We need a collaborative palletizing cell with a suction gripper and its own infeed conveyor. The buyers are packing-line builders, who put it at the end of their lines and sell the whole line on. We expect 300 a year. It takes filled cartons of 360 x 270 x 260 mm, up to 30 kg each, and stacks them on two 1200 x 1200 x 150 mm pallets, 1.8 m high with the pallet, so one can be changed while the other fills. Buyers compare on "30 kg at 1900 mm working radius", gripper weight on top, so we need that, and eight cartons a minute. Their lines hand over at 565 mm above the floor, on the middle of a track 450 mm wide.

People work beside it without a fence. With somebody in reach, the tool may move at 250 mm/s and push with 140 N at most. Sites have their own scanners or light curtains and want to connect them. A carton must not fall if the air or the mains fails. Nothing may hang off the robot for people or cartons to catch on. It stands in dusty halls, so IP54. There is 230 V single-phase, 3 kW, and air at 6 bar. Floor space with both pallets and the conveyor is 3.5 m wide and 4 m long; keep it under 500 kg without load. The tool face must be ISO 9409-1-50-4-M6, as some buyers fit their own grippers, and a fitter should change the robot on site within an hour.

We machine, bend, weld, coat and assemble in-house. Outside we have foundries, forges, moulders, extruders, toolmakers, circuit board assemblers, and makers of gears, motors and pneumatics.

**Design reasoning**

**What cartons and pallets ask of the arm**

1. *Heights.* The lid of a first-layer carton lies at 150 + 260 = 410 mm. Carried over a 1.8 m stack, it is at 2060 mm. The cups hang 454 mm below the wrist axis. With the shoulder at 1732 mm, the wrist works from 868 mm below it to 782 mm above, which nearly centres the range.
2. *Distances.* The farthest carton centre is 1.45 m from the column, which asks for a shoulder-to-wrist span of about 1.56 m. The buyer's 1900 mm covers it.
3. *Worst load.* Stretched out level, a 30 kg carton and a gripper of about 7 kg hang 1900 + 146 mm from the shoulder: 37 × 9.81 × 2.046 = 743 Nm. The arm's own weight adds about 345 Nm, so 1088 Nm.

**An arm among people, between two pallets**

4. *Jointed arm on a column.* A gantry needs a vertical ram with 1.65 m of stroke over a bridge at about 2.4 m, so it rises to 4 m, and its posts stand where pallets are changed. An arm with parallel links saves a wrist motor, but the links open and close beside people.
5. *Five axes.* Cartons stay level. J4 cancels J2 and J3, and J5 turns the carton. A sixth axis would do nothing here, so one wrist housing is a rigid link with only cables and hoses inside.
6. *1020 and 880 mm links.* The nearest carton needs a span of about 370 mm. A 1200/700 split can't fold closer than 500 mm; this one reaches 284 mm at J3's limit of 165°.
7. *Tubes.* The upper arm is 6061 tube, 118 x 4 mm, at about 30 MPa at its turned and pinned end. The forearm is 88 x 3. Each is bonded into turned collars, with four pins in each collar as a back-up.

**Five joints from three cartridges**

8. Each joint has a frameless 48 V motor, a 160:1 strain wave gear, a brake and a drive board round a hollow shaft. It goes into its housing as one unit.

| Joint | Needs, Nm | Rated / peak | Brake holds |
|---|---|---|---|
| J1 | about 250 at the farthest carton, to reach 68°/s in 0.5 s with 105 kg·m²; its own rotor takes up to 350 more, at the empty arm's 110°/s | 1090 / 1500 | 800 |
| J2 | 1088 | 1090 / 1500 | 1600 |
| J3 | 473 | 510 / 840 | 800 |
| J4 | about 60, with 41 kg at 146 mm | 140 / 229 | 290 |
| J5 | below 10, to turn the carton; its own rotor takes about 20 more | 140 / 229 | 290 |

   J2's motor gives 9.2 Nm × 160 × 0.75 = 1100 Nm. A short-cup gear of this size stands about 820 Nm at peak, less than the load, so the gears have full-length cups. They are built to order with race, flange and teeth in one piece, which saves a case round them.
9. J1's crossed rollers bear 85 kN on a 140 mm circle: 85 × 0.07 = 5.9 kNm of tilt, against 1.6 kNm.
10. *Cables inside.* The bore is 36 mm in J1 to J3 and 17 mm in J4 and J5. Cables and two 6 mm hoses run through it and twist along it.

**Holding the carton when something fails**

11. The gripper has 48 cups of 42 mm on two extruded vacuum bodies. A carton covers 24, and valves shut the rest. At 0.44 bar and an effective 36 mm a cup, they hold 24 × 1018 mm² × 0.044 = 1070 N. With ramps of 0.5 s and friction of 0.5, a full-speed swing asks about 620 N at 1 m from the column and 760 N at the farthest carton. Porous board asks for a margin of 2, so the controller swings cartons more gently, for 535 N at most: 90°/s at 1 m and 68°/s at the farthest carton.
12. One ejector would carry the load, but with a margin of 1.6 instead of 2, and its failure would drop the carton. There are two, with non-return flaps and a pipe between the chambers; either alone holds about 860 N.
13. *Air fails:* an 18 L receiver falling by 2.5 bar feeds both ejectors (3.5 L/s) for 12.9 s, in which the carton is set down at full speed. At 250 mm/s the longest way, 1.24 m up, 2.6 m round and 1.65 m down, takes 22 s. There the controller shuts one ejector's valve, and the other has air for 25.7 s; from 10 L it would have 14.3 s. *Mains fails:* the air valves are normally open, and spring-applied brakes close.
14. A safety unit limits speed and force. Full speed needs a signal from the site's scanner, through a socket on the cabinet.

**A stand in the gap between the pallets**

15. *Column.* S235 square tube, 200 x 5 mm. At 1.6 kNm it carries about 10 MPa at the hand hole, so stiffness decides: a 120 x 5 post would tilt about five times as far.
16. *Base.* 740 mm wide between the pallets, which leaves 5 mm to each. The stand's 280 kg resists tipping with 280 × 9.81 × 0.37 = 1.0 kNm, and the stretched arm pulls with about 0.8 kNm. A hard stop would use up the difference, so four M16 anchors hold the base. Even the full 1.6 kNm would pull the two far ones with only 1.6 / (2 × 0.69) = 1.2 kN each.
17. *Cabinet.* It wraps the column, so it needs no floor of its own. Switchgear sits behind the rear door and the screen on a sloping console.
18. *Conveyor.* Sixteen 50 mm rollers at 114.3 mm pitch (twelve chain links) put three under each carton. Fourteen are driven. The first and last run free, so nothing draws a finger in at the end stop.

**Making 300 a year**

- Joint housings, foot and the four larger caps: A356, sand-cast and milled. One core makes the whole hollow of each housing and of the foot; milled from solid, most of a large block would end as chips. The castings get rounded joins and machined seats.
- Small caps and gripper plates: 6061, milled.
- Collars, hubs, motor housings and flanges: 6061, turned and drilled; the tool flange's screw seats are milled.
- Rotor shafts: 42CrMo4, hardened under the seal and ground.
- Vacuum bodies and heat bridges: 6063, extruded, so ribs and seats run the full length.
- Base, column and conveyor: S235, sawn or laser-cut, welded, then coated. The arm's seat is milled after welding.
- Cabinet, column cover and sprocket cover: DC01 sheet, laser-cut and bent.
- Bought: gears, motors, brakes, encoders, bearings, seals, cups, ejectors, rollers, gearmotor, switchgear.

**Assembly and service**

1. Build and test the five cartridges on the bench.
2. Press the collars' dowels into the links' housings, screw the collars on, and bond the tubes in a jig that sets the joint faces parallel.
3. Press the gears' clocking dowels into housings and driven pieces, so no pressing force passes through a gear. Fit cartridges, join the links, thread the cables.
4. Weld and coat the base. Bolt the column down and lower the wired cabinet over it.
5. Lower the arm onto two dowels. A docking connector under its foot mates power, data and air; eight M12 hold it.
6. Pipe and leak-test the gripper, then bolt it on through its stem, which plugs in too.
7. Build the conveyor, anchor the base, zero the joints, test the stops.

For service, each joint opens at a cap, hoses part at unions beside J2, J3 and J4, and the upper arm comes off the shoulder from outside.

**Check against the brief**

- 30 kg at 1900 mm: held for short times, on J2's peak of 1500 Nm, but missed for continuous lifting. J2 needs 1088 of its rated 1090 Nm, so it lifts on peak torque there. Holding for long isn't shown until the arm, whose weight is estimated, is on the scales. Over the pallets it needs about 800 Nm. Question for the buyer: do short lifts suffice there? A larger J2 makes the arm heavier.
- 1.8 m stacks on both pallets: met; the farthest carton asks for 1.56 m of the 1.9 m.
- Eight a minute: to be tested. Two swings of 1.7 s, four strokes of 0.7 to 0.8 s and 0.6 s to let go make 7.0 s of the 7.5. The gentler swing adds 0.3 s (103° at 68°/s), and drawing 0.3 bar from 4.3 L of chambers up to 0.7 s (at 2 x 54 L/min), so strokes and swings must overlap by 0.5 s. All this holds only with the cell reported empty. At 250 mm/s, as while somebody changes a pallet, it is missed. Question for the buyer: can the line hold cartons back meanwhile?
- 250 mm/s and 140 N: to be tested. At the farthest carton, J1's 196 kg·m² act like 93 kg and carry 2.9 J, which 140 N takes up only over 21 mm. A clamped hand gives less, so the safety unit's reaction and the stopping way must be worked out before release, and padding added if they don't suffice. Connection for the site's scanner: met, by the socket on the cabinet.
- Carton held: to be tested for air or mains failing alone, down to the 3.5 bar at which the receiver ends. Without air there are 12.9 s by calculation at full speed, and 25.7 s at 250 mm/s, where up to 22 s are needed. Missed if a power cut stops the site's compressor too: the arm stands still, and the carton falls once line and receiver are empty. A battery must power arm and controls for one set-down; its size, charger and place have to be worked out, as the mounting plate is full. It must also ramp the arm down before the brakes close, as J1's brake (800 Nm on 196 kg·m² with the rotor) would load the cups with about 670 N.
- Nothing hanging off the robot: met; at the gripper, hoses and leads lie in the gap between its two bodies.
- Handover at 565 mm, 450 mm track: met. The guides don't centre cartons, so the line must.
- Floor space: met, 3.15 x 3.63 m of the 3.5 x 4 m, with the gearmotor.
- Mass: about 450 kg of the 500, to be weighed; the battery comes on top.
- 3 kW: not shown yet. With the drive supply's full 52 A, supplies and conveyor would deliver up to 2.94 kW, and losses would take short peaks over 3 kW. So it is set to 42 A, or 2.02 kW. At assumed efficiencies of 0.9 for the supplies and 0.6 for the conveyor, the mains gives 2.24 + 0.27 + 0.33 = 2.84 kW. That leaves 5%, so the draw has to be measured, and the current set lower if more than 3 kW is drawn. This may slow the lifts, so the eight a minute are timed with it.
- Air at 6 bar: open. The ejectors are rated at 6 bar, so the pressure lost in air unit, valves and hoses has still to be calculated.
- IP54: to be tested, once the cabinet's lower edge has a seal, which isn't in the model yet.
- Tool face: met in size, with four M6 on 50 mm and a pilot of 31.5 mm; the drawing must still give pilot and pin hole their H7. The flange's front is 63 mm across for 7 mm, and the pilot bore is 7 mm deep, as 5 mm would stop some buyers' grippers short. The dowel is pressed into our gripper's stem, so the flange offers a free hole for a buyer's own. A closed rim would be 0.5 mm thick beside the counterbores of the gear's screws, so they open to the rim.
- Arm change within an hour: to be tested.

Weak spots: the gear maker has still to confirm the ratings, and the large motor's air gap carries 16 kPa at rated torque, about the limit for a closed, uncooled motor. Its winding's temperature at that torque must be measured before release.

**Cartons that can still fall**

The model that follows has no battery yet, and can't be released without it.

design.py (build123d, millimetres) builds the pieces and their assembly, and ends with product, the parts list, where each made piece names the folder of its shop programs. Its other words: bodies: what moves as one, the first standing still; joins: how the copies of a body hold; joints: a tree, each at 0 in the pose drawn; stops: copies that meet at the end of a range; couples: gears, screws, belts and cables; cables: drawn only; order: each copy with the way it comes from, and how far; show: about six seconds of the product at work; stands: false if it is held, hung or bolted down; mounted: what a wall, door or bench holds; prop: only held or worked on; yearly: how many are made in a year; spec: the ratings, loads, sizes and flows of such a product; drives: what moves each axis; tools: tool points with their payload; tolerances: datums, sizes and fits that matter, by piece. Part 1 of 6:

FILE: design.py
"""Five-axis collaborative palletizing cell for 30 kg cartons: arm, cup gripper, column, cabinet, base and roller conveyor."""

import math
from collections import defaultdict
from functools import cache

from build123d import *


class Sizes:
    """A row of named sizes."""

    def __init__(self, like=None, **sizes):
        self.__dict__.update(vars(like) if like else {}, **sizes)


# ---------------------------------------------------------------- screws and fits
PITCH = {2.5: 0.45, 3: 0.5, 4: 0.7, 5: 0.8, 6: 1, 8: 1.25, 10: 1, 12: 1.75, 16: 2}  # M10 is the fine thread of air fittings and sensors
CLEAR = {2.5: 2.9, 3: 3.4, 4: 4.5, 5: 5.5, 6: 6.6, 8: 9, 12: 13.5, 16: 17.5}
HEAD = {2.5: 4.5, 3: 5.5, 4: 7, 5: 8.5, 6: 10, 8: 13, 12: 18, 16: 24}
KEY = {2.5: 2, 3: 2.5, 4: 3, 5: 4, 6: 5, 8: 6, 12: 10, 16: 14}
COUNTERBORE = {3: 6.2, 4: 8, 5: 10, 6: 11, 8: 15, 12: 20}
CLINCH = {3: (4.2, 6.3), 4: (5.4, 7.9)}  # self-clinching nuts: hole and body
RIVET_NUT = (7, 11)  # blind rivet nut M5: hole and length
SUNK_HEAD = 2.24  # ISO 10642 head over thread
SLIP, PUSH, PRESS, BOND = 0.05, 0.03, 0.04, 0.1  # on the diameter: pilots, parts that are pushed home by hand, hubs, bonded seats
DOWEL_POSITION = 0.03  # the zone of the holes for the shoulder's pair of dowels
LEAD_IN, SPOT_FACE = 0.5, 2
EDGE_BREAK = 0.3  # on the free edges of the large panels, which are drawn square; small plates and the arm's painted pieces are tumbled
PIN_ROOM = 0.6  # round a cross pin in the inner of two walls, which are drilled apart; epoxy fills it
GASKET, GASKET_GAP = 1, 0.8

# ---------------------------------------------------------------- the arm's skeleton and pose
COLUMN_TOP, FOOT_TOP, SHOULDER_Z = 1498, 1610, 1732
UPPER_ARM, FOREARM = 1020, 880  # together the working radius of 1900, which is taken to J4
SWING, RISE, HANG = 17.5, 30, 1.5  # J1 from +x, upper arm above level, forearm out of plumb
JOINT_GAP = 1.5

# ---------------------------------------------------------------- joints in three sizes; z runs from the output face to the cap
# rated is the motor's torque through the gear at 75 %, up to the gear's mean limit; peak is the gear's repeated peak
# cup_l is the flexspline's free length, that of the full-length high-torque gears of sizes 50, 40 and 25; nest is how far the motor housing's nose stands in the cam's back
# The windings give 0.175 (large), 0.148 (medium) and 0.107 (small) Nm an ampere: at each joint's top speed they generate 44 V of the 48.
#   Rated torque takes 52, 29 and 11 A; peak torque 71, 47 and 18 A.
#   The large motor's air gap, 90 across and 45 long, carries 16 kPa at rated torque, which a shut motor bears for long.
# The brakes hold 800 (J1), 1600 (J2), 800 (J3) and 290 Nm (J4, J5). A stop ramps the arm down first; only a power cut drops them at speed.
# The motor's heat, about 75 W in J2 while palletizing, goes through its housing and the gear case's wall into the casting: 0.3 K a watt with paste on both seats.
WIDE = Sizes(name="Wide", journal=50, bearing_d=65, tight=0.02, flat_r=24, seal_d=62, seal_l=7, shaft_bore=42, tube_d=40, tube_wall=2, dog=(12, 5),
             tube_flange_d=60, tube_flange_pcd=51, tube_flange_l=6, neck_d=45, neck_l=17, brake_d=86, brake_l=22, brake_pcd=76, brake_m=4,
             ring_d=60, ring_bearing=(45, 55, 6), track=27, read_head=(6, 10), plate_d=84, plate_t=7,
             board_d=116, board_flat=57, socket_r=48, motor_r=51, lead_r=48, lead_d=3.8, lead_step=0.25, notch_w=10.5, bush_d=11.5, bush_l=9, bus_socket=(9, 22, 12), motor_socket=(9, 27, 10),
             pin_hole=3, bus_pins=(-8.2, -2.4), data_pins=(3.5, 7.5), motor_pins=(-9, 0, 9), sink_l=40, sink_land=32, sink_web=4, sink_foot=(56, 7),
             tube_lanes=((-3, 5), (-12, -3), (-3, -14)), wall_lanes=(7, -3, -14))
NARROW = Sizes(name="Narrow", journal=25, bearing_d=37, tight=0.015, flat_r=11.5, seal_d=32, seal_l=4, shaft_bore=20, tube_d=19, tube_wall=1, dog=(6, 3.5),
               tube_flange_d=38, tube_flange_pcd=28, tube_flange_l=6, neck_d=22, neck_l=12, brake_d=49, brake_l=18, brake_pcd=43, brake_m=2.5,
               ring_d=32, ring_bearing=(25, 32, 4), track=14, read_head=(4.5, 8), plate_d=49, plate_t=5,
               board_d=74, board_flat=33, socket_r=29, motor_r=30, lead_r=26.6, lead_d=1.6, lead_step=1, notch_w=4, bush_d=5.2, bush_l=12, bus_socket=(6, 16, 9), motor_socket=(5, 14, 8),
               pin_hole=1.7, bus_pins=(-6, -2), data_pins=(2.5, 5.5), motor_pins=(-4.6, 0, 4.6), sink_l=22, sink_land=17, sink_web=2.5, sink_foot=(34.5, 5),
               tube_lanes=((-4.5, 0), (2, 3.2), (2, -3.2)), wall_lanes=(9, 3.2, -3.2))
BEARING_L, SPRING_L, LIP_L, RING_L, RING_GAP, READ_GAP, BOARD_T = 7, 2, 1.5, 5, 2.5, 0.5, 1.6
RING_TRAVEL, TUBE_SKIM, HEAT_PAD, HEAT_GAP = 1, 0.4, 2.5, 1.9  # an encoder ring's room to be set; what is ground off the cable tube; the pad as sold and as fitted
OLDHAM_T, OLDHAM_FLOAT, OLDHAM_END, OLDHAM_RIM = 3, 0.3, 0.5, 2  # the coupling's ring, its room across and along the shaft, and the rim that keeps it in its groove
DOG_PLAY = 0.1  # of the coupling's dogs in the rotor shaft's milled slot
DOWEL_PLAY, DOWEL_TRAVEL = 0.1, 1  # across and along the radial slots in gear units, collars and wrist link: a pilot centres each, and the dowel only clocks it
SPIGOT_L, REAR_PLATE_T, LOW_POST, HIGH_POST = 3, 9, 9, 10
BUS_ANGLES, MOTOR_ANGLE, LEAD_ANGLE, BRAKE_ANGLE, BRAKE_SOCKET, BRAKE_NOTCH = (60, -60), 180, 142, 22, (4, 6, 5), 3.5
OUTPUT_HEAD_ANGLE, MOTOR_HEAD_ANGLE, SET_SCREW_ANGLE = 55, -55, -28
WIDE_ARCH = 13.5  # of cables and hoses over the cable plate; their bends begin in the tube

LARGE = Sizes(name="Large", bore=WIDE, r=95, neck=93, lobe=32, lobe_z=42, lobe_edge=14, wall=6, nose=110, seam=211,
              cap=37, cap_edge=12, cap_wall=4, cap_top=10, cap_m=4, grooves=8, groove_w=5, groove_pitch=11, groove_deep=7,
              gear_d=152, cup_l=58, nest=7, cover_t=6.5, flange_d=178, flange_z=10, flange_t=36, ring_pcd=166, ring_m=6, ring_screw=50, ring_t=14, pitch_d=127, race_z=18,
              out_d=132, out_pcd=112, out_m=8, out_n=12, out_screw=25, plate_t=17, plate_bore=70, dowel=6, ring_dowel=6, race_d=140, roller=10, wave_d=122, wave_l=22,
              stator_d=130, stator_l=54, rotor_d=90, lead_r=54, motor_d=148, motor_pcd=110, motor_m=5, motor_n=6, motor_screw=10, rear_m=4,
              lane=81.5, turn_z=118, ratio=160, rated=1090, peak=1500)
MEDIUM = Sizes(name="Medium", bore=WIDE, r=78, neck=76, lobe=28, lobe_z=32, lobe_edge=12, wall=5, nose=90, seam=180,
               cap=32, cap_edge=10, cap_wall=4, cap_top=9, cap_m=4, grooves=8, groove_w=4, groove_pitch=9.5, groove_deep=6,
               gear_d=124, cup_l=47, nest=0, cover_t=8, flange_d=146, flange_z=9, flange_t=29, ring_pcd=135, ring_m=5, ring_screw=40, ring_t=12, pitch_d=101.6, race_z=15.5,
               out_d=108, out_pcd=92, out_m=6, out_n=12, out_screw=20, plate_t=15, plate_bore=66, dowel=6, ring_dowel=6, race_d=114, roller=8, wave_d=98, wave_l=18,
               stator_d=104, stator_l=40, rotor_d=68, lead_r=WIDE.lead_r, motor_d=120, motor_pcd=86, motor_m=5, motor_n=6, motor_screw=16, rear_m=4,
               lane=66, turn_z=104, ratio=160, rated=510, peak=840)
SMALL = Sizes(name="Small", bore=NARROW, r=48, neck=47, lobe=18, lobe_z=30, lobe_edge=7, wall=4, nose=90, seam=152,
              cap=20, cap_edge=5, cap_wall=3, cap_top=4.5, cap_m=3, grooves=6, groove_w=3, groove_pitch=6, groove_deep=2.5,
              gear_d=76, cup_l=31, nest=0, cover_t=7.5, flange_d=89, flange_z=7, flange_t=19, ring_pcd=82.5, ring_m=3, ring_screw=25, ring_t=6.5, pitch_d=63.5, race_z=11.5,
              out_d=66, out_pcd=54, out_m=4, out_n=8, out_screw=16, plate_t=12, plate_bore=44, dowel=4, ring_dowel=3, race_d=69, roller=5, wave_d=61, wave_l=14,
              stator_d=60, stator_l=30, rotor_d=38, lead_r=NARROW.lead_r, motor_d=73, motor_pcd=48, motor_m=3, motor_n=4, motor_screw=12, rear_m=3,
              lane=37.5, turn_z=101, ratio=160, rated=140, peak=229)
RING_SCREWS, CAP_SEAT, CAP_SCREW, DUST_RING_T, DUST_SQUEEZE = 12, 8, 16, 4.6, 0.6
for j in (LARGE, MEDIUM, SMALL):  # the stack along each joint
    j.seat_z = j.flange_z + j.flange_t
    j.cup_z = 2 * j.out_m + 1
    j.cup_end = j.cup_z + j.cup_l
    j.gear_l = j.cup_end + j.cover_t
    j.hub_z = j.cup_end - j.nest
    j.seal_z = j.hub_z + 1
    j.wall_z = j.seal_z + j.bore.seal_l + LIP_L + SPRING_L + BEARING_L
    j.stator_z = j.wall_z + 1
    j.rear_z = j.stator_z + j.stator_l + 4
    j.brake_z = j.rear_z + REAR_PLATE_T
    j.post_z = j.brake_z + j.bore.brake_l
    j.board_z = j.post_z + LOW_POST
    j.ring_z = j.board_z + BOARD_T + RING_GAP
    j.cable_plate_z = j.board_z + BOARD_T + HIGH_POST
    j.top_z = j.cable_plate_z + j.bore.plate_t
    j.tube_end = j.top_z - 1.5 - RING_TRAVEL
    j.wave_z = j.cup_end - j.wave_l
    j.oldham_z = j.wave_z + j.bore.dog[1]
    j.nose_z = j.oldham_z + OLDHAM_T + OLDHAM_END
    j.motor_ring_z = j.board_z - RING_GAP - RING_L
    j.rear_pcd = (j.stator_d + j.motor_d) / 2

# ---------------------------------------------------------------- links: tubes, housings and collars
UPPER = Sizes(d=118, seat_d=117.2, wall=4, pcd=90, m=8, n=10, screw=25, pilot=70, bore=60, floor=12, face_t=16)
FORE = Sizes(d=88, seat_d=87.2, wall=3, pcd=64, m=6, n=8, screw=20, pilot=50, bore=44, floor=11, face_t=10)
SHOULDER_HOUSING = Sizes(j=LARGE, end="hub", side="seat", branch_d=186, branch_l=SHOULDER_Z - FOOT_TOP)
ARM_HOUSING = Sizes(j=Sizes(LARGE, nose=97, seam=196, lobe_z=34), end="seat", side="face", link=UPPER, branch_d=180, branch_l=112)
ELBOW_HOUSING = Sizes(j=MEDIUM, end="seat", side="face", link=UPPER, branch_d=148, branch_l=92)
FOREARM_HOUSING = Sizes(j=MEDIUM, end="plate", side="face", link=FORE, branch_d=134, branch_l=92)
WRIST_HOUSING = Sizes(j=SMALL, end="seat", side="face", link=FORE, branch_d=93, branch_l=56)
LINK_HOUSING = Sizes(j=SMALL, end="spigot", side="socket", link=FORE, branch_d=93, branch_l=54)  # rigid, with only cables inside, as the arm has five axes
SHOULDER_COLLAR = Sizes(link=UPPER, base_d=176, base_l=6, cove_l=44, top_d=136, length=62)
ELBOW_COLLAR = Sizes(link=UPPER, base_d=140, base_l=8, cove_l=20, top_d=130, length=44)
FOREARM_COLLAR = Sizes(link=FORE, base_d=114, base_l=5, cove_l=20, top_d=101, length=45)
WRIST_COLLAR = Sizes(link=FORE, base_d=95, cove_l=0, top_d=95, length=50)
COLLAR_LIP, BLEND = 1.5, 6  # the step over each collar's band; the radius by which neck and branch run into a housing's barrel
LINK_DOWEL, LINK_SLOT_DEEP, LINK_PIN_BACK, LINK_PIN_ANGLES = 6, 7, 8, (45, 135, 225, 315)  # a dowel clocks each collar; flush pins near its rim back up the tube's bond
HUB_RIM, HUB_D, HUB_L, HUB_BORE, HUB_SCREW_Z, HUB_ANGLES = 4, 78, 16, 40, 8, (48, 90, 132, 228, 270, 312)
# The upper arm comes off the shoulder from outside. Two dowels carry J2's torque, 10 kN each at its peak; the radial screws carry J1's, 2.2 kN each at the most.
SHOULDER_HUB = Sizes(d=170, length=18, floor=8, bore=128, dowel=12, dowel_l=20, dowel_pcd=150, dowel_angle=80, m=6, screw_z=8.5,
                     angles=range(-150, 151, 20), band=(15, 0.3), band_arc=312)  # a thin band covers the screws
FOOT_SIDE, FOOT_CORNER, FOOT_FLANGE_T, FOOT_WALL, FOOT_PCD, FOOT_PAIR = 216, 22, 30, 9, 230, 8
FOOT_BOX, FOOT_BOX_EDGE, FOOT_SOCKET = (122, 112, 56), 4, (-106, 34)  # the connector box's reach, width and height
FOOT_LID, FOOT_LID_STEP = 18, 1.5  # the top of the box stands back like a lid
FOOT_DOWEL, FOOT_DOWEL_L, FOOT_DOWEL_OUT, FOOT_DOWEL_Y = 8, 24, 14, 98  # the dowels enter before the plug does
DOCK_BODY, DOCK_NOSE, DOCK_FLANGE, DOCK_SCREW_X, DOCK_ANGLE = (64, 36), (56, 28), (92, 44, 3), 40, 45  # the arm's plug and socket, under the foot
DOCK_PLATE, DOCK_PLATE_SCREW_X, DOCK_RECESS, DOCK_REACH, DOCK_MESH, LEAD_NOTCH = (208, 64, 4), 96, 12, 38, 11, (-88, 36, 10)
DOCK_WAYS = ((4, -7), (-2, 9), (-18, 9), (22, 9))  # power and control, the two hoses, Ethernet
TOOL_D, TOOL_L, TOOL_RIM = 74, 17, 3
ISO_PCD, ISO_PILOT, ISO_D, TOOL_BORE = 50, 31.5, 63, 24  # ISO 9409-1-50-4-M6
TOOL_PILOT_L, STEM_PILOT_L, TOOL_PLUG_D, TOOL_PLUG_L, INSERT_PRESS = 7, 6, 25, 24, 0.1
TOOL_NIPPLE, TOOL_WAYS = (5.5, 7), ((-4.5, 0), (2, -3.5), (2, 3.5))  # the contacts and two air ways
UNION_D, UNION_L = 10, 27  # push-in unions in the arm's hoses

# ---------------------------------------------------------------- gripper
STEM_D, STEM_WALL, STEM_L, STEM_FLANGE_T, STEM_FOOT_D, STEM_FOOT_PCD = 38, 3, 194, 16, 84, 66
STEM_SPIGOT, STEM_WAY, STEM_PIN, STEM_PIN_Z, STEM_ANGLES, STEM_FOOT_SEAT, STEM_SEAT = 45, 23, 3, 22, (0, 90, 180, 270), 5.5, 32.6
TOP_PLATE, TOP_PLATE_R, TOP_SCREW_Y, TOP_RELIEF = (280, 124, 10), 10, 45, (72, 5)
BODY_W, BODY_H, BODY_L, BODY_GAP, BODY_WALL, BODY_FLOOR, BODY_RIB_X = 140, 54, 372, 14, 2.5, 5, 45
BODY_SCREW, END_PLATE_T, PORT_X, PORT_Z = (64, 21), 11, 20, 27
HOSE_Y, ELBOW_Y, LINK_PIPE_D, SLOT_LEAD_Z = 8, 90, 11, 49
SLOT_UNITS = {"Vacuum switch": (114, 5, 18, (-6, 26)), "Grip sensor": (140, 5, 16, (-18, 6)), "Release valve": (168, 10, 20, (-8, 26))}  # y, thread, width, bottom and top
CUP_D, CUP_H, CUP_PITCH, CUP_ROWS = 42, 57, (50, 46.5), (3, 8)
EJECTOR_D, EJECTOR_L, PORT_WALL, POCKET_DEEP, HOSE_D, SIGNAL_D, SIGNAL_X = 19, 100, 4, 8, 6, 3, 5
# A carton covers 24 of the cups. The other 24 shut their own valves and leak 7 L/min in all; porous board passes about 2 L/min a cup, which loses under 0.01 bar in the open valve.
CUP_WAY = 2.5

# ---------------------------------------------------------------- base, column and cabinet
BEAM_H, BEAM_W, BEAM_WALL = 150, 100, 3
BASE_FRONT, BASE_LENGTH, BASE_W, CROSSBAR_L, RIB_Y = -792, 1716, 740, 1124, 130
PAD, PAD_HOLES, PALLET_STOP, PALLET_STOP_X = (80, 68, 10), (22, 17), (120, 100, 25), 470
DECK_T, PLATE_T, PLATE_W, PLATE_FRONT, PLATE_STEP, PLATE_REAR = 2, 25, 470, -510, -265, 160
DECK_Z = BEAM_H + DECK_T
PLATE_Z = BEAM_H + PLATE_T
ANCHOR_Y, ANCHOR_HOLE, SILL_Y, SILL_W, SENSOR_Y = (-600, 740), 38, 730, 25, 420
SENSOR, SENSOR_LID, SENSOR_OPENING, SENSOR_SCREW_X, SENSOR_LID_SCREW_Y, LENS_DOWN = (44, 18, 40), (72, 70), (60, 32), 14, 26, 28
DECK_HOLES, CONDUIT_D, CONDUIT_END = ((0, 250), (-70, 250)), 25, 200  # for the cables of conveyor and pallet sensors
DECK_CLAMP_X, DECK_CLAMP_Y = 150, (PLATE_REAR + 10, SILL_Y)  # holes that hold the deck while its edges are broken; a rib and the sill close them
COLUMN_SIDE, COLUMN_WALL, COLUMN_FLANGE, COLUMN_BASE, COLUMN_FLANGE_T, COLUMN_BOLTS = 200, 5, 280, 300, 20, 120
COLUMN_HOLE_X, COLUMN_HOLE_Z, GROMMET_HOLE = 30, 232, 22  # cable and hose holes in the column's back
FOOT_SEAT = 1  # the robot's seat is milled this deep into the column's head after welding
HAND_HOLE, HAND_HOLE_Z, CLAMP_HOLE_Z = 110, 310, (235, 385)  # the hand hole lies behind the hatch; the column is bolted down through two cross holes to mill it
TANK_D, TANK_L, TANK_Z, TANK_SCREWS = 240, 450, 605, (30, 245)
COVER_W, COVER_L, COVER_RETURN, COVER_BEND, LID_T, LID_SCREWS = 348, 320, 40, 4, 2, 127
SHEET, CABINET_W, CABINET_FRONT, CABINET_BACK, CABINET_EDGE, CABINET_RETURN = 1.5, 370, -175, 776, 16, 45
CABINET_Z, DECK_END, KNEE, CONSOLE_Z, CONSOLE_END, BACK_Z = 970, 310, (407, 1056), 1222, 519, 935
CABINET_SCREWS = (-90, 110, SILL_Y)
VENT_AT, VENT_SIDE, VENT_CUT, VENT_SCREWS = (560, 944), 152, 124, 68
LAMP_X, LAMP_Y, AIR_AT, AIR_SCREWS, GROMMET_AT = 130, 466, (0, 592), 30, (109, 202)
DOOR_W, DOOR_H, DOOR_Z, DOOR_T, DOOR_LAP, DOOR_GAP, DOOR_SWING = 270, 620, 580, 2, 12, 2, 110
HINGE_X, HINGE_OUT, HINGE_Z, LOCK_X, LOCK_Z = 156, 10, (360, 800), -108, (220, -220)
LOCK_FLATS, LOCK_L, LOCK_SQUARE, CAM_W, CAM_T = 20, 12, 7, 14, 3
DEVICE_NOTCH = (3.2, 12.85)  # against turning, IEC 60947-5-1
HATCH, HATCH_AT, HATCH_LAP, HATCH_SCREWS = (440, 640), (140, 560), 22, (4, 5)  # in the right side, before the mounting plate
HINGE_SCREWS = [Pos(x, y, z) * Rot(-90, 0, 0) for x, y, zs in ((19, -5, (-24, 24)), (-38, 0, (-8, 8))) for z in zs]  # two in the fixed leaf, two in the door's
SCREEN, SCREEN_CUT, SCREEN_AT, BUTTON_AT, BUTTON_X = (290, 206), (270, 186), 140, 318, (-120, -55, -5, 45)
SWITCH_X, GLAND_AT, GUARD_AT, VALVE_AT, VALVE_SCREWS, DEVICE_HOLE = 115, (-110, 215), (120, 215), (-30, 218), 30, 22.5
EARTH_AT, DOOR_EARTH, COLUMN_EARTH, TRACK_EARTH = (88, 590), (-100, -150), (-70, 128), 170
PANEL_Y, PANEL_Z, PANEL_T, PANEL_LIP, RAIL_L, RAIL_Z = 400, (250, 930), 2, 25, 260, (820, 660)
RAIL_UNITS = {"Breaker": (0, -105, (36, 85, 70)), "Logic supply": (0, -45, (63, 125, 113)), "Fuse block": (0, -5, (13, 60, 56)), "Safety unit": (0, 60, (112, 100, 120)),
              "Terminal block": (1, -103, (42, 60, 45)), "Contactor": (1, -52, (45, 85, 95)), "Shunt regulator": (1, 50, (54, 100, 110)),
              "Conveyor drive": (1, 102, (45, 100, 110))}  # rail, x, width, height and depth
PANEL_UNITS = {"Drive supply": (-82, 430, (84, 230, 180)), "Controller": (15, 430, (70, 200, 160)), "Brake resistor": (95, 430, (60, 215, 30)),
               "Precharge resistor": (-30, 500, (16, 50, 16))}

# ---------------------------------------------------------------- conveyor, pallets and cartons
TRACK_START, TRACK_L, TRACK_W, TRACK_Z, TRACK_RAIL, TRACK_WALL = -815, 1768, 450, 567, (50, 100), 3
TRACK_END, TRACK_UNDER = TRACK_START - TRACK_L, TRACK_Z - TRACK_RAIL[1]
ROLLERS, ROLLER_D, ROLLER_Z, ROLLER_PITCH, AXLE_D = 16, 50, 540, 114.3, 12  # twelve links of 06B chain
AXLE_NOTCH = (30, AXLE_D + 0.3)  # in the idle rail
ROLLER_Y = [TRACK_START - TRACK_L / 2 + (ROLLERS / 2 - 0.5 - k) * ROLLER_PITCH for k in range(ROLLERS)]
TEETH, SPROCKET_HUB, SPROCKET_TIP, CHAIN_OUT, CHAIN_W, CHAIN_X, MOTOR_CHAIN = 12, 14.2, 20.5, 22.4, 13.5, (297, 321), 228.6  # ISO 606 06B-1
CHAIN_WAY, CHAIN_NOTCH, CHAIN_WINDOW = 28, 70, (436, 505)  # the motor chain's way leaves 4 beside its connecting link, whichever way round
LEG, LEG_Y, LEG_Z, LEG_PLATE_T, BRACE, BRACE_Z, DUCT, DUCT_L = (50, 80), (-935, -2325), 57, 16, 50, 170, 40, 1460
LEG_X = TRACK_W / 2 + LEG[0] / 2
DRIVE_RAIL_X, DRIVE_BOX, TRACK_PLATE_T = 350, (50, 180, 233), 6
GUIDE_H, GUIDE_FOOT, GUIDE_L, GUIDE_SCREW_X = 63, 36, 1760, 249
EYE_BAR, EYE_Z, COVER_SCREW_Z = (30, 10), 490, 534
END_STOP, END_STOP_RISE, SOLE_T = (60, 6), 15, 4
TRACK_SCREW_Y = [ROLLER_Y[k] - ROLLER_PITCH / 2 for k in (0, 4, 7, 10, 14)]
GEAR_BLOCK, BLOCK_EDGE, MOTOR_X, MOTOR_Z, MOTOR_D = (64, 122, 126), 4, (99, 330), 444, 114  # the fan's cowl at one end, the sprocket's cover at the other
MOTOR_Y = ROLLER_Y[-2] - math.sqrt(MOTOR_CHAIN**2 - (ROLLER_Z - MOTOR_Z) ** 2)
MOTOR_PCD, MOTOR_BOSS, MOTOR_SLOT, MOTOR_SHAFT, SHAFT_KEY, SPROCKET_SPAN = 85, 40, 6, 14, (5, 18), (-7, 16)  # key DIN 6885 A
BRACKET_T, BRACKET_SCREWS = 8, ((318, 396), (343, 396), (343, 492))
WORK_W, PALLET, PALLET_H, PALLET_Y = 3150, 1200, 150, -665
CARTON, CARTON_GAP, STACK_X, STACK_Y = (360, 270, 260), 2, (-1470, 445), -583


# ================================================================ features
FLIP = Rot(180, 0, 0)
UP, DOWN = (Align.CENTER, Align.CENTER, Align.MIN), (Align.CENTER, Align.CENTER, Align.MAX)


def polar(r, angle):
    return r * math.cos(math.radians(angle)), r * math.sin(math.radians(angle))


def frame(origin, x, z):
    return Plane(origin, x_dir=x, z_dir=z).location


def circle(pcd, n, z, start=None):
    """Places on a bolt circle whose screws come from above."""
    return [Pos(*polar(pcd / 2, (180 / n if start is None else start) + 360 * k / n), z) for k in range(n)]


def under(places):
    """The same places for screws that come from below."""
    return [at * FLIP for at in places]


def radial(r, angles, z):
    """Places for screws that point at the axis."""
    return [Rot(0, 0, a) * Pos(r, 0, z) * Rot(0, 90, 0) for a in angles]


def turned(corners, at=Location(), mode=Mode.ADD):
    """Revolves a half section of (radius, z) corners; a third number chamfers that corner."""
    points = []
    for before, (r, z, *edge), after in zip(corners[-1:] + corners, corners, corners[1:] + corners[:1]):
        here = Vector(r, z)
        points += [here + (Vector(*other[:2]) - here).normalized() * edge[0] for other in (before, after)] if edge else [here]
    with BuildSketch(Plane(at * Plane.XZ.location)) as section:
        Polygon(*points, align=None)
    revolve(section.sketch, Axis(at.position, Plane(at).z_dir), mode=mode)


def ring(d, bore, z0, z1, at=Location(), mode=Mode.ADD):
    turned([(bore / 2, z0), (d / 2, z0), (d / 2, z1), (bore / 2, z1)], at, mode)


def block(xs, ys, zs, mode=Mode.ADD):
    with Locations((sum(xs) / 2, sum(ys) / 2, sum(zs) / 2)):
        Box(*(abs(b - a) for a, b in (xs, ys, zs)), mode=mode)


def drill(places, d, depth, above=0):
    with Locations(*[at * Pos(0, 0, above) for at in places]):
        Cylinder(d / 2, depth + above, align=DOWN, mode=Mode.SUBTRACT)


def tap(places, m, depth, above=0):
    """A blind thread, with its tap drill's run-out."""
    drill(places, m, depth, above)
    drill(places, round(m - PITCH[m], 1), depth + 2 * PITCH[m])


def ream(places, d, depth):
    drill(places, d, depth)
    drill(places, d - 0.2, depth + 1)


def counterbore(places, m, depth, above):
    """A clearance hole under each place, and room for the head over it."""
    drill(places, CLEAR[m], depth)
    drill(places, COUNTERBORE[m], 0, above)


def countersink(places, m, depth, above=2):
    drill(places, CLEAR[m], depth)
    head = SUNK_HEAD * m / 2
    with Locations(*[at * Pos(0, 0, above) for at in places]):
        Cone(m / 2, head + above, head + above - m / 2, align=DOWN, mode=Mode.SUBTRACT)


def folded(points, t, r, z0, z1, plane=Plane.XY):
    """A bent sheet: its middle line through the points, with inside radius r, from z0 to z1 across the plane."""
    with BuildSketch(plane.offset(z0)) as section:
        with BuildLine():
            FilletPolyline(*points, radius=r + t / 2)
            offset(amount=t / 2, side=Side.BOTH, kind=Kind.INTERSECTION)
        make_face()
        for end, inner in ((points[0], points[1]), (points[-1], points[-2])):
            way = (Vector(end) - Vector(inner)).normalized()
            with Locations(Location(Vector(end) + way * t / 2, math.degrees(math.atan2(way.Y, way.X)))):
                Rectangle(t, 1.5 * t, mode=Mode.SUBTRACT)
    extrude(section.sketch, z1 - z0, dir=plane.z_dir)


def box_tube(w, h, wall, length):
    """A length of hollow section along z, about its middle."""
    with BuildSketch() as section:
        RectangleRounded(w, h, 2 * wall)
        RectangleRounded(w - 2 * wall, h - 2 * wall, wall, mode=Mode.SUBTRACT)
    extrude(section.sketch, length / 2, both=True)


def slab(w, h, t, r=0):
    with BuildSketch() as outline:
        RectangleRounded(w, h, r) if r else Rectangle(w, h)
    extrude(outline.sketch, t)


def corners(x, y, z=0):
    return [Pos(a * x, b * y, z) for a in (-1, 1) for b in (-1, 1)]


def hexagon(across, z0, z1, mode=Mode.ADD):
    with BuildSketch(Plane.XY.offset(z0)) as outline:
        RegularPolygon(across / 2, 6, major_radius=False)
    extrude(outline.sketch, z1 - z0, mode=mode)


# ================================================================ standard parts
@cache
def make_cap_screw(m, length):
    with BuildPart() as screw:
        turned([(0, -length), (m / 2, -length, m / 10), (m / 2, 0), (HEAD[m] / 2, 0), (HEAD[m] / 2, m, m / 10), (0, m)])
        hexagon(KEY[m], 0.45 * m, m, Mode.SUBTRACT)
    return screw.part


@cache
def make_sunk_screw(m, length):
    head = SUNK_HEAD * m / 2
    with BuildPart() as screw:
        turned([(0, -length), (m / 2, -length, m / 10), (m / 2, m / 2 - head), (head, 0), (0, 0)])
        hexagon(0.62 * m, -0.44 * m, 0, Mode.SUBTRACT)
    return screw.part


@cache
def make_button_screw(m, length):
    head, high = {3: 5.7, 4: 7.6, 5: 9.5, 6: 10.5, 8: 14}[m] / 2, 0.55 * m
    with BuildPart() as screw:
        turned([(0, -length), (m / 2, -length, m / 10), (m / 2, 0), (head, 0), (head, 0.15 * high), (0.9 * head, 0.4 * high), (0.42 * head, high), (0, high)])
        hexagon(0.6 * m, 0.3 * high, high, Mode.SUBTRACT)
    return screw.part


@cache
def make_dowel(d, length):
    with BuildPart() as pin:
        turned([(0, 0), (d / 2, 0, d / 10), (d / 2, length, d / 10), (0, length)])
    return pin.part


@cache
def make_nut(m, across, high):
    with BuildPart() as nut:
        hexagon(across, 0, high)
        drill([Pos(0, 0, high)], m, high)
    return nut.part


@cache
def make_clinch_nut(m):
    """Its shank is pressed into the sheet from behind; z = 0 is the sheet's back."""
    hole, body = CLINCH[m]
    with BuildPart() as nut:
        turned([(m / 2, -3), (body / 2, -3), (body / 2, 0), ((hole + PRESS) / 2, 0), ((hole + PRESS) / 2, 1.4), (m / 2, 1.4)])
    return nut.part


@cache
def make_rivet_nut():
    """Flush blind rivet nut M5; the bulge that it makes behind the wall is left out."""
    with BuildPart() as nut:
        ring(RIVET_NUT[0] + PRESS, 5, -RIVET_NUT[1], 0)
    return nut.part


@cache
def make_stud():
    """Flush self-clinching stud M4; z = 0 is the door's inside."""
    with BuildPart() as stud:
        turned([(0, -DOOR_T), (2.2, -DOOR_T), (2.2, 0), (2, 0), (2, 6, 0.4), (0, 6)])
    return stud.part


@cache
def make_set_screw(m, length):
    with BuildPart() as screw:
        turned([(0, -length), (m / 2, -length, m / 6), (m / 2, 0), (0, 0)])
        hexagon(m / 2, -0.6 * m, 0, Mode.SUBTRACT)
    return screw.part


@cache
def make_post(length):
    """Hexagon standoff M3, male and female."""
    with BuildPart() as post:
        hexagon(5, 0, length)
        ring(3, 0, -6, 0)
        drill([Pos(0, 0, length)], 3, 6)
    return post.part


@cache
def make_plain_ring(d, bore, length):
    """Bought rings as they sit when fitted; the lips of seals, the waves of springs and the teeth of washers are left out."""
    with BuildPart() as part:
        ring(d, bore, 0, length)
    return part.part


@cache
def make_bearing_ring(bore, d, length, outer):
    """A ring with its half of the balls and shields."""
    split, mid, edge = bore / 2 + 0.16 * (d - bore) + outer * 0.05, length / 2, (d if outer else bore) / 2
    with BuildPart() as part:
        turned([(edge, 0, 0.3), (split, 0), (split, mid - 1), (split + 1, mid), (split, mid + 1), (split, length), (edge, length, 0.3)])
    return part.part


# ================================================================ the joint cartridge
def ring_places(j, z):
    return under(circle(j.ring_pcd, RING_SCREWS, z))


def output_places(j, z):
    return circle(j.out_pcd, j.out_n, z)


def motor_places(j):
    return circle(j.motor_pcd, j.motor_n, j.wall_z)


def tube_flange_places(b):
    return under(circle(b.tube_flange_pcd, 3, 0, 0))


def dowel_place(j, z):
    return Pos(j.out_pcd / 2, 0, z)


def ring_dowel_place(j):
    return Pos(j.ring_pcd / 2, 0, j.seat_z)


def dowel_slot(at, d, depth):
    """A blind slot along x, under its place."""
    with BuildSketch(Plane(at)) as slot:
        SlotCenterToCenter(DOWEL_TRAVEL, d + DOWEL_PLAY)
    extrude(slot.sketch, -depth, mode=Mode.SUBTRACT)


def roller_race(j, gap):
    """Where the gear's output runs in its case: the vee of the crossed rollers, then the pitch circle of the teeth.
    J1's 10 mm rollers on a circle of 140 bear 85 kN standing, or 5900 Nm of tilt; the loaded arm asks 1600."""
    r, vee, teeth = j.race_d / 2 + gap, round(0.7 * j.roller, 1), j.pitch_d / 2 + gap
    back = j.race_z + vee + 1 + gap
    return [(r, JOINT_GAP), (r, j.race_z - vee), (r + vee, j.race_z), (r, j.race_z + vee), (r, back), (teeth, back), (teeth, j.cup_end + gap)]


@cache
def make_gear_case(j):
    """The strain wave gear's fixed part: outer race, flange and circular spline in one piece, so the unit needs no case round it, and the gear maker builds it to fit the slim housings.
    The flange and the rear cover keep the teeth round. The cover holds the grease, with a face seal on the cam's back, and centres the motor housing's nose.
    The wave generator runs in two bearings of its own, which take the cam's thrust; these, the face seal, the teeth and the rollers are left out."""
    r, flange, bore, race = j.gear_d / 2, j.flange_d / 2, j.bore.bearing_d / 2 + 2, roller_race(j, 0.05)
    with BuildPart() as case:
        turned([*race, (bore, race[-1][1]), (bore, j.gear_l), (r, j.gear_l, 1), (r, j.seat_z), (flange, j.seat_z), (flange, j.flange_z), (r, j.flange_z), (r, JOINT_GAP)])
        ring(j.race_d, j.pitch_d, race[-2][1] + 2, j.wave_z - 2, mode=Mode.SUBTRACT)
        drill(ring_places(j, j.flange_z), CLEAR[j.ring_m], j.flange_t)
        dowel_slot(ring_dowel_place(j), j.ring_dowel, j.ring_dowel + 1)
        drill(circle(j.motor_pcd, j.motor_n, j.gear_l), j.motor_m, j.cover_t)
    return case.part


@cache
def make_gear_output(j):
    """The gear's turning part: the inner race, and on it the flexspline's cup, with the sleeve that carries the wave generator."""
    b, cup, bore, boss = j.bore, j.wave_d / 2 + 0.05, j.bore.neck_d / 2 + 0.2, j.bore.tube_flange_pcd / 2 + 3
    sleeve, neck = b.journal / 2 + 1, j.cup_z + 6
    with BuildPart() as out:
        turned([(b.tube_flange_d / 2, -SPIGOT_L), (j.out_d / 2, -SPIGOT_L, LEAD_IN), (j.out_d / 2, JOINT_GAP), *roller_race(j, 0), (cup, j.cup_end), (cup, j.cup_z), (boss, j.cup_z), (boss, neck), (sleeve, neck),
                (sleeve, j.wave_z - 0.05), (b.journal / 2, j.wave_z - 0.05), (b.journal / 2, j.wave_z - 1), (bore, j.wave_z - 1), (bore, b.tube_flange_l), (b.tube_flange_d / 2, b.tube_flange_l)])
        drill(under(output_places(j, -SPIGOT_L)), j.out_m, 2 * j.out_m + 2)
        drill([at * Pos(0, 0, -b.tube_flange_l) for at in tube_flange_places(b)], 3, 7)
        dowel_slot(dowel_place(j, -SPIGOT_L) * FLIP, j.dowel, j.dowel + 1)
    return out.part


@cache
def make_wave_generator(j):
    """The shaft's nose stands free in its bore. The coupling's ring lies in a groove behind a circlip, which is drawn as part of the hub."""
    b, (wide, deep) = j.bore, j.bore.dog
    bore, way_in, top = b.shaft_bore / 2, (b.journal - 1) / 2 + OLDHAM_FLOAT, deep + OLDHAM_T + 0.1
    with BuildPart() as cam:
        turned([(bore, 0), (j.wave_d / 2, 0, 1), (j.wave_d / 2, j.wave_l, 1), (way_in, j.wave_l, 1), (way_in, top), (way_in + OLDHAM_RIM, top), (way_in + OLDHAM_RIM, deep), (bore, deep)])
        block((-wide / 2, wide / 2), (-way_in, way_in), (0, deep), Mode.SUBTRACT)
        if j.nest:
            drill([Pos(0, 0, j.wave_l)], b.bearing_d + 6, j.nest)
    return cam.part


@cache
def make_oldham_ring(b):
    """Hardened and greased. Two dogs slide in the wave generator and two, square to them, in the rotor shaft, so each keeps to its own bearings.
    At J2's peak of 12.5 Nm a dog bears 275 N, or 17 MPa."""
    wide, reach = b.dog
    with BuildPart() as coupling:
        ring(b.journal - 1 + 2 * OLDHAM_RIM, b.shaft_bore, 0, OLDHAM_T)
        for z, angle, length, play in ((0, 90, OLDHAM_END - reach, PUSH), (OLDHAM_T, 0, reach, DOG_PLAY)):
            with BuildSketch(Plane.XY.offset(z)):
                Circle((b.journal - 1) / 2)
                Circle(b.shaft_bore / 2, mode=Mode.SUBTRACT)
                Rectangle(b.journal, wide - play, rotation=angle, mode=Mode.INTERSECT)
            extrude(amount=length)
        chamfer(coupling.edges().group_by(Axis.Z)[-1].filter_by(Axis.X), LEAD_IN)
    return coupling.part


@cache
def make_motor_housing(j):
    """Its nose carries the lip seal through the gear's cover. The front bearing floats in it, on a wave washer."""
    b, front, r = j.bore, j.seal_z, j.motor_d / 2
    lip, spigot, seat = j.wall_z - BEARING_L - SPRING_L, b.bearing_d / 2 + 2 - SLIP / 2, (b.bearing_d + b.tight) / 2
    with BuildPart() as housing:
        turned([(b.seal_d / 2, front, LEAD_IN), (spigot, front, LEAD_IN), (spigot, j.gear_l), (r, j.gear_l, LEAD_IN), (r, j.rear_z, LEAD_IN),
                (j.stator_d / 2, j.rear_z, LEAD_IN), (j.stator_d / 2, j.stator_z), (j.stator_d / 2 - 1.5, j.stator_z), (j.stator_d / 2 - 1.5, j.wall_z),
                (seat, j.wall_z, LEAD_IN), (seat, lip), (b.seal_d / 2, lip)])
        countersink(motor_places(j), j.motor_m, j.wall_z - j.gear_l, 0)
        tap(circle(j.rear_pcd, 4, j.rear_z), j.rear_m, 10)
    return housing.part


@cache
def make_stator(j):
    """Laminations between two end windings."""
    r, bore, turn = j.stator_d / 2 - BOND / 2, j.rotor_d / 2 + 0.6, 0.12 * j.stator_l
    with BuildPart() as stator:
        turned([(bore + 1, 0, 1.5), (r, 0), (r, j.stator_l - turn), (r - 1, j.stator_l - turn), (r - 1, j.stator_l, 1.5), (bore + 1, j.stator_l, 1.5),
                (bore + 1, j.stator_l - turn), (bore, j.stator_l - turn), (bore, turn), (bore + 1, turn)])
    return stator.part


def rotor_span(j):
    return j.stator_z + 5, j.stator_z + j.stator_l - 4


@cache
def make_rotor(j):
    """A steel sleeve with twenty magnets."""
    length = rotor_span(j)[1] - rotor_span(j)[0]
    with BuildPart() as rotor:
        ring(j.rotor_d, j.bore.journal + 3.5, 0, length)
        with PolarLocations(j.rotor_d / 2, 20):
            Box(3, 1, length, align=UP, mode=Mode.SUBTRACT)
    return rotor.part


def shaft_section(j, stock=0):
    """The half section, with so much left on the seats of bearings, seal and hubs for grinding."""
    b = j.bore
    journal, hub, body, collar = (b.journal + b.tight) / 2 + stock, (b.journal - 1 + PRESS) / 2 + stock, (b.journal + 3.5 - BOND) / 2, b.journal / 2 + 4
    nose, tail, stop, rear, shoulder, end = (b.journal - 1) / 2, (b.journal - 2 - PUSH) / 2 + stock, rotor_span(j)[0], j.brake_z - BEARING_L, j.motor_ring_z - RING_TRAVEL, j.motor_ring_z + RING_L
    return [(b.shaft_bore / 2, j.nose_z), (nose, j.nose_z, LEAD_IN), (nose, j.hub_z), (journal, j.seal_z), (journal, j.wall_z),
            (body, j.wall_z), (body, stop - 3), (collar, stop - 3, 0.3), (collar, stop, 0.3), (body, stop), (body, rear, 0.3), (journal, rear), (journal, j.brake_z - 1),
            (hub, j.brake_z - 0.2), (hub, shoulder - 0.6), (tail, shoulder), (tail, end, 0.3), (b.shaft_bore / 2, end)]


def shaft_flat(j):
    """From and to, of the flat under the brake's pressed hub."""
    return j.brake_z + 2, j.motor_ring_z


@cache
def make_rotor_shaft(j):
    """The slot across its nose takes the coupling's dogs."""
    b, (wide, deep) = j.bore, j.bore.dog
    with BuildPart() as shaft:
        turned(shaft_section(j))
        block((b.flat_r, b.flat_r + 2), (-10, 10), shaft_flat(j), Mode.SUBTRACT)
        with BuildSketch(Plane.YZ), Locations((0, j.nose_z)):
            RectangleRounded(wide, 2 * deep, LEAD_IN)
        extrude(amount=b.journal, both=True, mode=Mode.SUBTRACT)
    return shaft.part


def sink_places(b, z):
    return [Pos(3.2 - b.sink_foot[0], side * (b.sink_l / 2 - 5), z) for side in (-1, 1)]


@cache
def make_rear_plate(j):
    """It holds the rotor's fixed bearing, whose outer ring lies between the lip and the brake."""
    b, spigot, floor, seat = j.bore, (j.stator_d - SLIP) / 2, REAR_PLATE_T - BEARING_L, (j.bore.bearing_d + j.bore.tight) / 2
    with BuildPart() as plate:
        turned([(b.bearing_d / 2 - 3, -SPIGOT_L), (spigot, -SPIGOT_L, LEAD_IN), (spigot, 0), (j.motor_d / 2, 0), (j.motor_d / 2, REAR_PLATE_T, LEAD_IN),
                (seat, REAR_PLATE_T, 0.3), (seat, floor), (b.bearing_d / 2 - 3, floor)])
        drill(circle(j.rear_pcd, 4, REAR_PLATE_T), CLEAR[j.rear_m], REAR_PLATE_T + SPIGOT_L)
        drill(circle(b.brake_pcd, 3, REAR_PLATE_T), b.brake_m, REAR_PLATE_T + SPIGOT_L)
        drill([Pos(*polar(j.lead_r, LEAD_ANGLE), REAR_PLATE_T)], b.bush_d, REAR_PLATE_T + SPIGOT_L)
        tap(sink_places(b, REAR_PLATE_T), 3, 6)
    return plate.part


def sink_section(b):
    """A foot on the rear plate, a web beside the brake, and a land under the transistors; in x and z."""
    web, (toe, foot), top, under_land = b.brake_d / 2 + 1, b.sink_foot, b.brake_l + LOW_POST - HEAT_GAP, b.brake_l + b.brake_m + 0.5
    return [(-web, 0), (-web, under_land), (-b.sink_land, under_land), (-b.sink_land, top), (-web - b.sink_web, top), (-web - b.sink_web, foot), (-toe, foot), (-toe, 0)]

@cache
def make_heat_bridge(b):
    """Leads the power stage's heat, 16 W at J2's rated torque, into the rear plate: 1.7 K a watt with its pad."""
    with BuildPart() as bridge:
        with BuildSketch(Plane.XZ):
            Polygon(*sink_section(b), align=None)
        extrude(amount=b.sink_l / 2, both=True)
        drill(sink_places(b, b.sink_foot[1]), CLEAR[3], b.sink_foot[1])
    return bridge.part


@cache
def make_heat_pad(b):
    """Squeezed by 0.6, of which brake and standoffs may take or add 0.35."""
    with BuildPart() as pad:
        block((-b.brake_d / 2 - 1 - b.sink_web, -b.sink_land), (-b.sink_l / 2, b.sink_l / 2), (0, HEAT_PAD))
    return pad.part


@cache
def make_brake_body(b):
    """Coil, springs, armature and pressure plate as one body round the disc."""
    bore, slot = b.journal / 2 + 3.1, b.brake_pcd / 2 - 3
    with BuildPart() as brake:
        turned([(bore, 0), (b.brake_d / 2, 0), (b.brake_d / 2, b.brake_l, LEAD_IN), (bore, b.brake_l), (bore, 6.1), (slot, 6.1), (slot, 2.9), (bore, 2.9)])
        drill(circle(b.brake_pcd, 3, b.brake_l), CLEAR[b.brake_m], b.brake_l)
        drill(circle(b.brake_pcd, 3, b.brake_l, 0), 3, 8)
    return brake.part


@cache
def make_brake_disc(b):
    """Its hub shuts the fixed bearing's inner ring in against the shaft's shoulder. The disc floats on the hub's splines, which are left out."""
    bore, hub, disc, end = b.journal / 2 - 0.5, b.journal / 2 + 3, b.brake_pcd / 2 - 3.5, b.brake_l + LOW_POST - RING_GAP - RING_L - RING_TRAVEL
    with BuildPart() as brake:
        turned([(bore, 0), (bore + 2, 0), (bore + 2, 2), (hub, 2), (hub, 3), (disc, 3), (disc, 6), (hub, 6), (hub, end), (bore, end)])
        block((b.flat_r, b.flat_r + 1), (-b.journal / 6, b.journal / 6), (2, end))
    return brake.part


def encoder_screw_place(r):
    return radial(r, [SET_SCREW_ANGLE], RING_L / 2)


@cache
def make_motor_encoder(b):
    """It slides on the shaft's tail. Once the board is on, it is lifted against a feeler on its read head, and its set screw is tightened."""
    with BuildPart() as encoder:
        ring(b.ring_d, b.journal - 2, 0, RING_L)
        drill(encoder_screw_place(b.ring_d / 2), 3, (b.ring_d - b.journal) / 2 + 2)
    return encoder.part


@cache
def make_output_encoder(b):
    """It hangs in the cable plate by its bearing, so the standoffs on the board alone set the read gap, within 0.25.
    Its hub slides over the cable tube's end and covers its edge; the set screw is tightened last."""
    bore, mouth, hub, seat = (b.tube_d - TUBE_SKIM + PUSH) / 2, b.tube_d / 2 - b.tube_wall, (b.ring_bearing[0] + b.tight) / 2, HIGH_POST - RING_GAP
    top = seat + b.plate_t
    with BuildPart() as encoder:
        turned([(bore, 0, 0.3), (b.ring_d / 2, 0), (b.ring_d / 2, RING_L), (hub + 1, RING_L), (hub + 1, seat), (hub, seat), (hub, top, 0.3), (mouth, top, 1), (mouth, top - 1.5), (bore, top - 1.5)])
        drill(encoder_screw_place(b.ring_d / 2), 3, (b.ring_d - b.tube_d) / 2 + 1)
    return encoder.part


@cache
def make_read_head(b):
    """Soldered to the board on the side of its own ring. The rings have fine poles on a steel back, so neither field reaches the other head."""
    with BuildPart() as head:
        slab(*b.read_head, RING_GAP - READ_GAP, 0.5)
    return head.part


@cache
def make_cable_tube(j):
    """Drawn tube, with the seats of its flange and of the encoder's hub ground to h6."""
    b, end = j.bore, j.tube_end - 1
    r, seat, bore, far = b.tube_d / 2, (b.tube_d - TUBE_SKIM) / 2, b.tube_d / 2 - b.tube_wall, j.ring_z - 2 - RING_TRAVEL
    with BuildPart() as tube:
        turned([(bore, 0), (seat, 0), (seat, b.neck_l), (r, b.neck_l), (r, far), (seat, far), (seat, end), (bore, end)])
    return tube.part


@cache
def make_tube_flange(b):
    seat, bore, r = (b.tube_d - TUBE_SKIM + BOND) / 2, b.tube_d / 2 - b.tube_wall, (b.tube_flange_d - SLIP) / 2
    with BuildPart() as flange:
        turned([(bore, 0, 0.3), (r, 0), (r, b.tube_flange_l, LEAD_IN), (b.neck_d / 2, b.tube_flange_l), (b.neck_d / 2, b.neck_l, 0.3), (seat, b.neck_l, 0.3), (seat, 1), (bore, 1)])
        countersink(tube_flange_places(b), 3, b.tube_flange_l)
    return flange.part


@cache
def board_outline(b):
    """The leads of motor and brake come up through notches in the rim, to sockets on the open side."""
    with BuildSketch() as outline:
        Circle(b.board_d / 2)
        Circle(b.tube_d / 2 + 1.5, mode=Mode.SUBTRACT)
        with Locations((-b.board_flat, 0)):
            Rectangle(b.board_d, b.board_d, align=(Align.MAX, Align.CENTER), mode=Mode.SUBTRACT)
        with Locations(Rot(0, 0, LEAD_ANGLE) * Pos(b.lead_r + 10, 0)):
            SlotCenterToCenter(20, b.notch_w, mode=Mode.SUBTRACT)
        with Locations((b.board_d / 2, 0)):
            Circle(BRAKE_NOTCH, mode=Mode.SUBTRACT)
    return outline.sketch


@cache
def make_drive_board(b):
    with BuildPart() as board:
        with BuildSketch():
            add(board_outline(b))
            with PolarLocations(b.brake_pcd / 2, 3):
                Circle(1.6, mode=Mode.SUBTRACT)
            with Locations(*[Rot(0, 0, angle) * Pos(r, y) for angle, r, ys in ((MOTOR_ANGLE, b.motor_r, b.motor_pins), *((a, b.socket_r, b.bus_pins) for a in BUS_ANGLES)) for y in ys]):
                Circle(b.pin_hole / 2, mode=Mode.SUBTRACT)
        extrude(amount=BOARD_T)
    return board.part


@cache
def make_socket(size, pins=(), hole=0):
    """A keyed board socket with its plug, whose crimped contacts are latched in after the leads have been threaded."""
    with BuildPart() as socket:
        Box(*size, align=UP)
        chamfer(socket.edges().filter_by(Axis.Z).group_by(Axis.Y)[-1], size[0] / 4)
        for y in pins:
            ring(hole - 0.25, 0, -BOARD_T - 1, 0, Pos(0, y, 0))
    return socket.part


@cache
def make_cable_plate(b):
    """The output encoder's bearing is bonded into it, and it has three holes for the cable ties."""
    _, d, length = b.ring_bearing
    seat = (d + PUSH) / 2
    with BuildPart() as plate:
        turned([(seat, 0, 0.3), (b.plate_d / 2, 0, LEAD_IN), (b.plate_d / 2, b.plate_t, 1), (d / 2 - 1.5, b.plate_t), (d / 2 - 1.5, length), (seat, length)])
        drill(circle(b.brake_pcd, 6, b.plate_t, 0), CLEAR[3], b.plate_t)
    return plate.part


# ================================================================ housings: a barrel along z, a branch toward -x, a lobe toward +x
def egg(j, inset, z, lugs=False):
    """The outline of barrel and lobe; with lugs, the room that the cap's screws leave inside."""
    with BuildSketch(Plane.XY.offset(z)) as outline:
        with Locations((j.lobe / 2, 0)):
            SlotCenterToCenter(j.lobe, 2 * (j.r - inset))
        if lugs:
            plain = [v.center() for v in outline.vertices()]
            with Locations(*cap_places(j, 0)):
                Circle(1.7 * j.cap_m, mode=Mode.SUBTRACT)
            fillet([v for v in outline.vertices() if all((v.center() - p).length > 0.01 for p in plain) and any((v.center() - at.position).length < 1.71 * j.cap_m for at in cap_places(j, 0))
                    and min(abs((v.center() - Vector(x, 0)).length - j.r + inset) for x in (0, j.lobe)) < 0.01], 2.2 * j.cap_m - 2.3)
    return outline.sketch


def cap_places(j, z):
    r = j.r - 1.7 * j.cap_m
    return [Pos(x + polar(r, a)[0], polar(r, a)[1], z) for x, a in ((j.lobe, 55), (j.lobe, -55), (0, 152), (0, -152))]


def branch(h):
    """The branch's end, with z pointing into the housing."""
    return frame((-h.branch_l, 0, h.j.nose), (0, 0, 1), (1, 0, 0))


def face_z(kind):
    return JOINT_GAP if kind == "seat" else 0


def wall_t(h, kind):
    """How far the wall that closes an end reaches into the housing."""
    if kind == "hub":
        return SHOULDER_HUB.length + SHOULDER_HUB.floor
    return h.j.seat_z + h.j.ring_t if kind == "seat" else h.link.face_t if kind == "face" else HUB_L + 1 if kind == "socket" else h.j.plate_t


def link_places(link, z):
    return circle(link.pcd, link.n, z)


def link_dowel_place(link, z, angle=0):
    return Rot(0, 0, angle) * Pos(link.pcd / 2, 0, z)


@cache
def housing_skin(h):
    j = h.j
    with BuildPart() as skin:
        extrude(egg(j, 0, j.lobe_z), j.seam - j.lobe_z)
        fillet(skin.edges().group_by(Axis.Z)[0], j.lobe_edge)
        ring(2 * j.neck, 0, face_z(h.end), j.lobe_z + j.lobe_edge + 1)
        round_neck = [e for e in skin.edges() if all(abs(math.hypot(p.X, p.Y) - j.neck) < 0.01 and p.Z > j.lobe_z - 0.01 for p in (e @ 0, e @ 0.5, e @ 1))]
        fillet([e for e in round_neck if e.center().X > 0], BLEND)
        ring(h.branch_d, 0, face_z(h.side), h.branch_l, branch(h) * Rot(0, 0, 180))
        fillet([e for e in skin.edges() if e.center().X < 0 and e.geom_type not in (GeomType.LINE, GeomType.CIRCLE)], BLEND)
    return skin.part


@cache
def housing_room(h):
    """What the core leaves hollow."""
    j, lug = h.j, 4 * h.j.cap_m + 4
    with BuildPart() as room:
        extrude(egg(j, j.wall, j.lobe_z + j.wall), j.seam - lug - j.lobe_z - j.wall)
        fillet(room.edges().group_by(Axis.Z)[0], j.lobe_edge - j.wall)
        ring(2 * (j.neck - j.wall), 0, 0, j.lobe_z + j.lobe_edge + 1)
        ring(h.branch_d - 2 * j.wall, 0, 0, h.branch_l, branch(h) * Rot(0, 0, 180))
        extrude(egg(j, j.wall, j.seam - lug, lugs=True), lug)
        ring(h.branch_d - j.wall * (h.side != "seat"), 0, -1, wall_t(h, h.side), branch(h), Mode.SUBTRACT)
        split(bisect_by=Plane.XY.offset(wall_t(h, h.end)), keep=Keep.TOP)
    return room.part


def end_bore(h, kind):
    """The half section of what is bored into an end."""
    j, back, face = h.j, wall_t(h, kind), face_z(kind)
    if kind == "seat":
        steps = [(j.flange_d / 2 + 0.2, face, j.seat_z), ((j.gear_d + SLIP) / 2, j.seat_z, back)]
    elif kind == "plate":
        steps = [((j.out_d + SLIP) / 2, face, SPIGOT_L), (j.plate_bore / 2, SPIGOT_L, back)]
    elif kind == "hub":
        steps = [(SHOULDER_HUB.d / 2, face, SHOULDER_HUB.length), (SHOULDER_HUB.bore / 2, SHOULDER_HUB.length, back)]
    elif kind == "spigot":
        steps = [(h.link.bore / 2, -SPIGOT_L, back)]
    else:
        steps = [((h.link.pilot if kind == "face" else HUB_D) / 2, face, back)]
    return steps


def bored(steps, at=Location()):
    """Cuts bores of (radius, from, to), each with a lead-in."""
    section = [corner for r, z0, z1 in steps for corner in ((r + LEAD_IN, z0), (r, z0 + LEAD_IN), (r, z1))]
    turned([(0, steps[0][1]), *section, (0, steps[-1][2])], at, Mode.SUBTRACT)


def output_holes(j, seat, above, at=Location()):
    """What a piece needs to be bolted to a gear's output."""
    counterbore([at * p for p in output_places(j, seat)], j.out_m, seat, above)
    ream([at * p for p in under([dowel_place(j, SPIGOT_L)])], j.dowel, j.dowel + 1)


def hub_places():
    return radial(LINK_HOUSING.branch_d / 2 - 0.3, HUB_ANGLES, HUB_SCREW_Z)


def shoulder_screws(r=LARGE.neck - 0.3):
    return radial(r, SHOULDER_HUB.angles, SHOULDER_HUB.screw_z)


def shoulder_dowels(z):
    return circle(SHOULDER_HUB.dowel_pcd, 2, z, SHOULDER_HUB.dowel_angle)


@cache
def make_housing(h):
    j = h.j
    with BuildPart() as housing:
        add(housing_skin(h))
        add(housing_room(h), mode=Mode.SUBTRACT)
        if h.end == "spigot":
            turned([(0, -SPIGOT_L), ((h.link.pilot - SLIP) / 2, -SPIGOT_L, LEAD_IN), ((h.link.pilot - SLIP) / 2, 0), (0, 0)])
        for kind, at in ((h.end, Location()), (h.side, branch(h))):
            bored(end_bore(h, kind), at)
            if kind == "seat":
                tap([at * p for p in ring_places(j, j.seat_z)], j.ring_m, j.ring_t + 2 * PITCH[j.ring_m])
                ream([at * ring_dowel_place(j) * FLIP], j.ring_dowel, j.ring_dowel + 1)
            elif kind == "plate":
                output_holes(j, j.plate_t - SPOT_FACE, SPOT_FACE)
            elif kind == "spigot":
                counterbore(link_places(h.link, j.plate_t - SPOT_FACE), h.link.m, j.plate_t, SPOT_FACE)
                dowel_slot(link_dowel_place(h.link, 0, 90) * FLIP, LINK_DOWEL, LINK_SLOT_DEEP)
            elif kind == "face":
                tap([at * p for p in under(link_places(h.link, 0))], h.link.m, h.link.face_t)
                ream([at * link_dowel_place(h.link, 0) * FLIP], LINK_DOWEL, LINK_DOWEL + 0.5)
            elif kind == "hub":
                countersink(shoulder_screws(), SHOULDER_HUB.m, 10)
                drill(shoulder_dowels(wall_t(h, kind)), SHOULDER_HUB.dowel + PUSH, SHOULDER_HUB.floor)
            else:
                countersink([at * p for p in hub_places()], 5, 10)
        tap(cap_places(j, j.seam), j.cap_m, 10)
    return housing.part


def groove_xs(j):
    return [0.26 * j.r - k * j.groove_pitch for k in range(j.grooves)]


@cache
def cap_field(j):
    """The plain, sunk field on the cap's lobe half."""
    with BuildSketch() as field:
        add(egg(j, j.cap_edge + 4, 0))
        split(bisect_by=Plane.YZ.offset(groove_xs(j)[0] + j.groove_pitch), keep=Keep.TOP)
        fillet(field.vertices().group_by(Axis.X)[0], 2.2 * j.cap_m - 2.3)
    return field.sketch
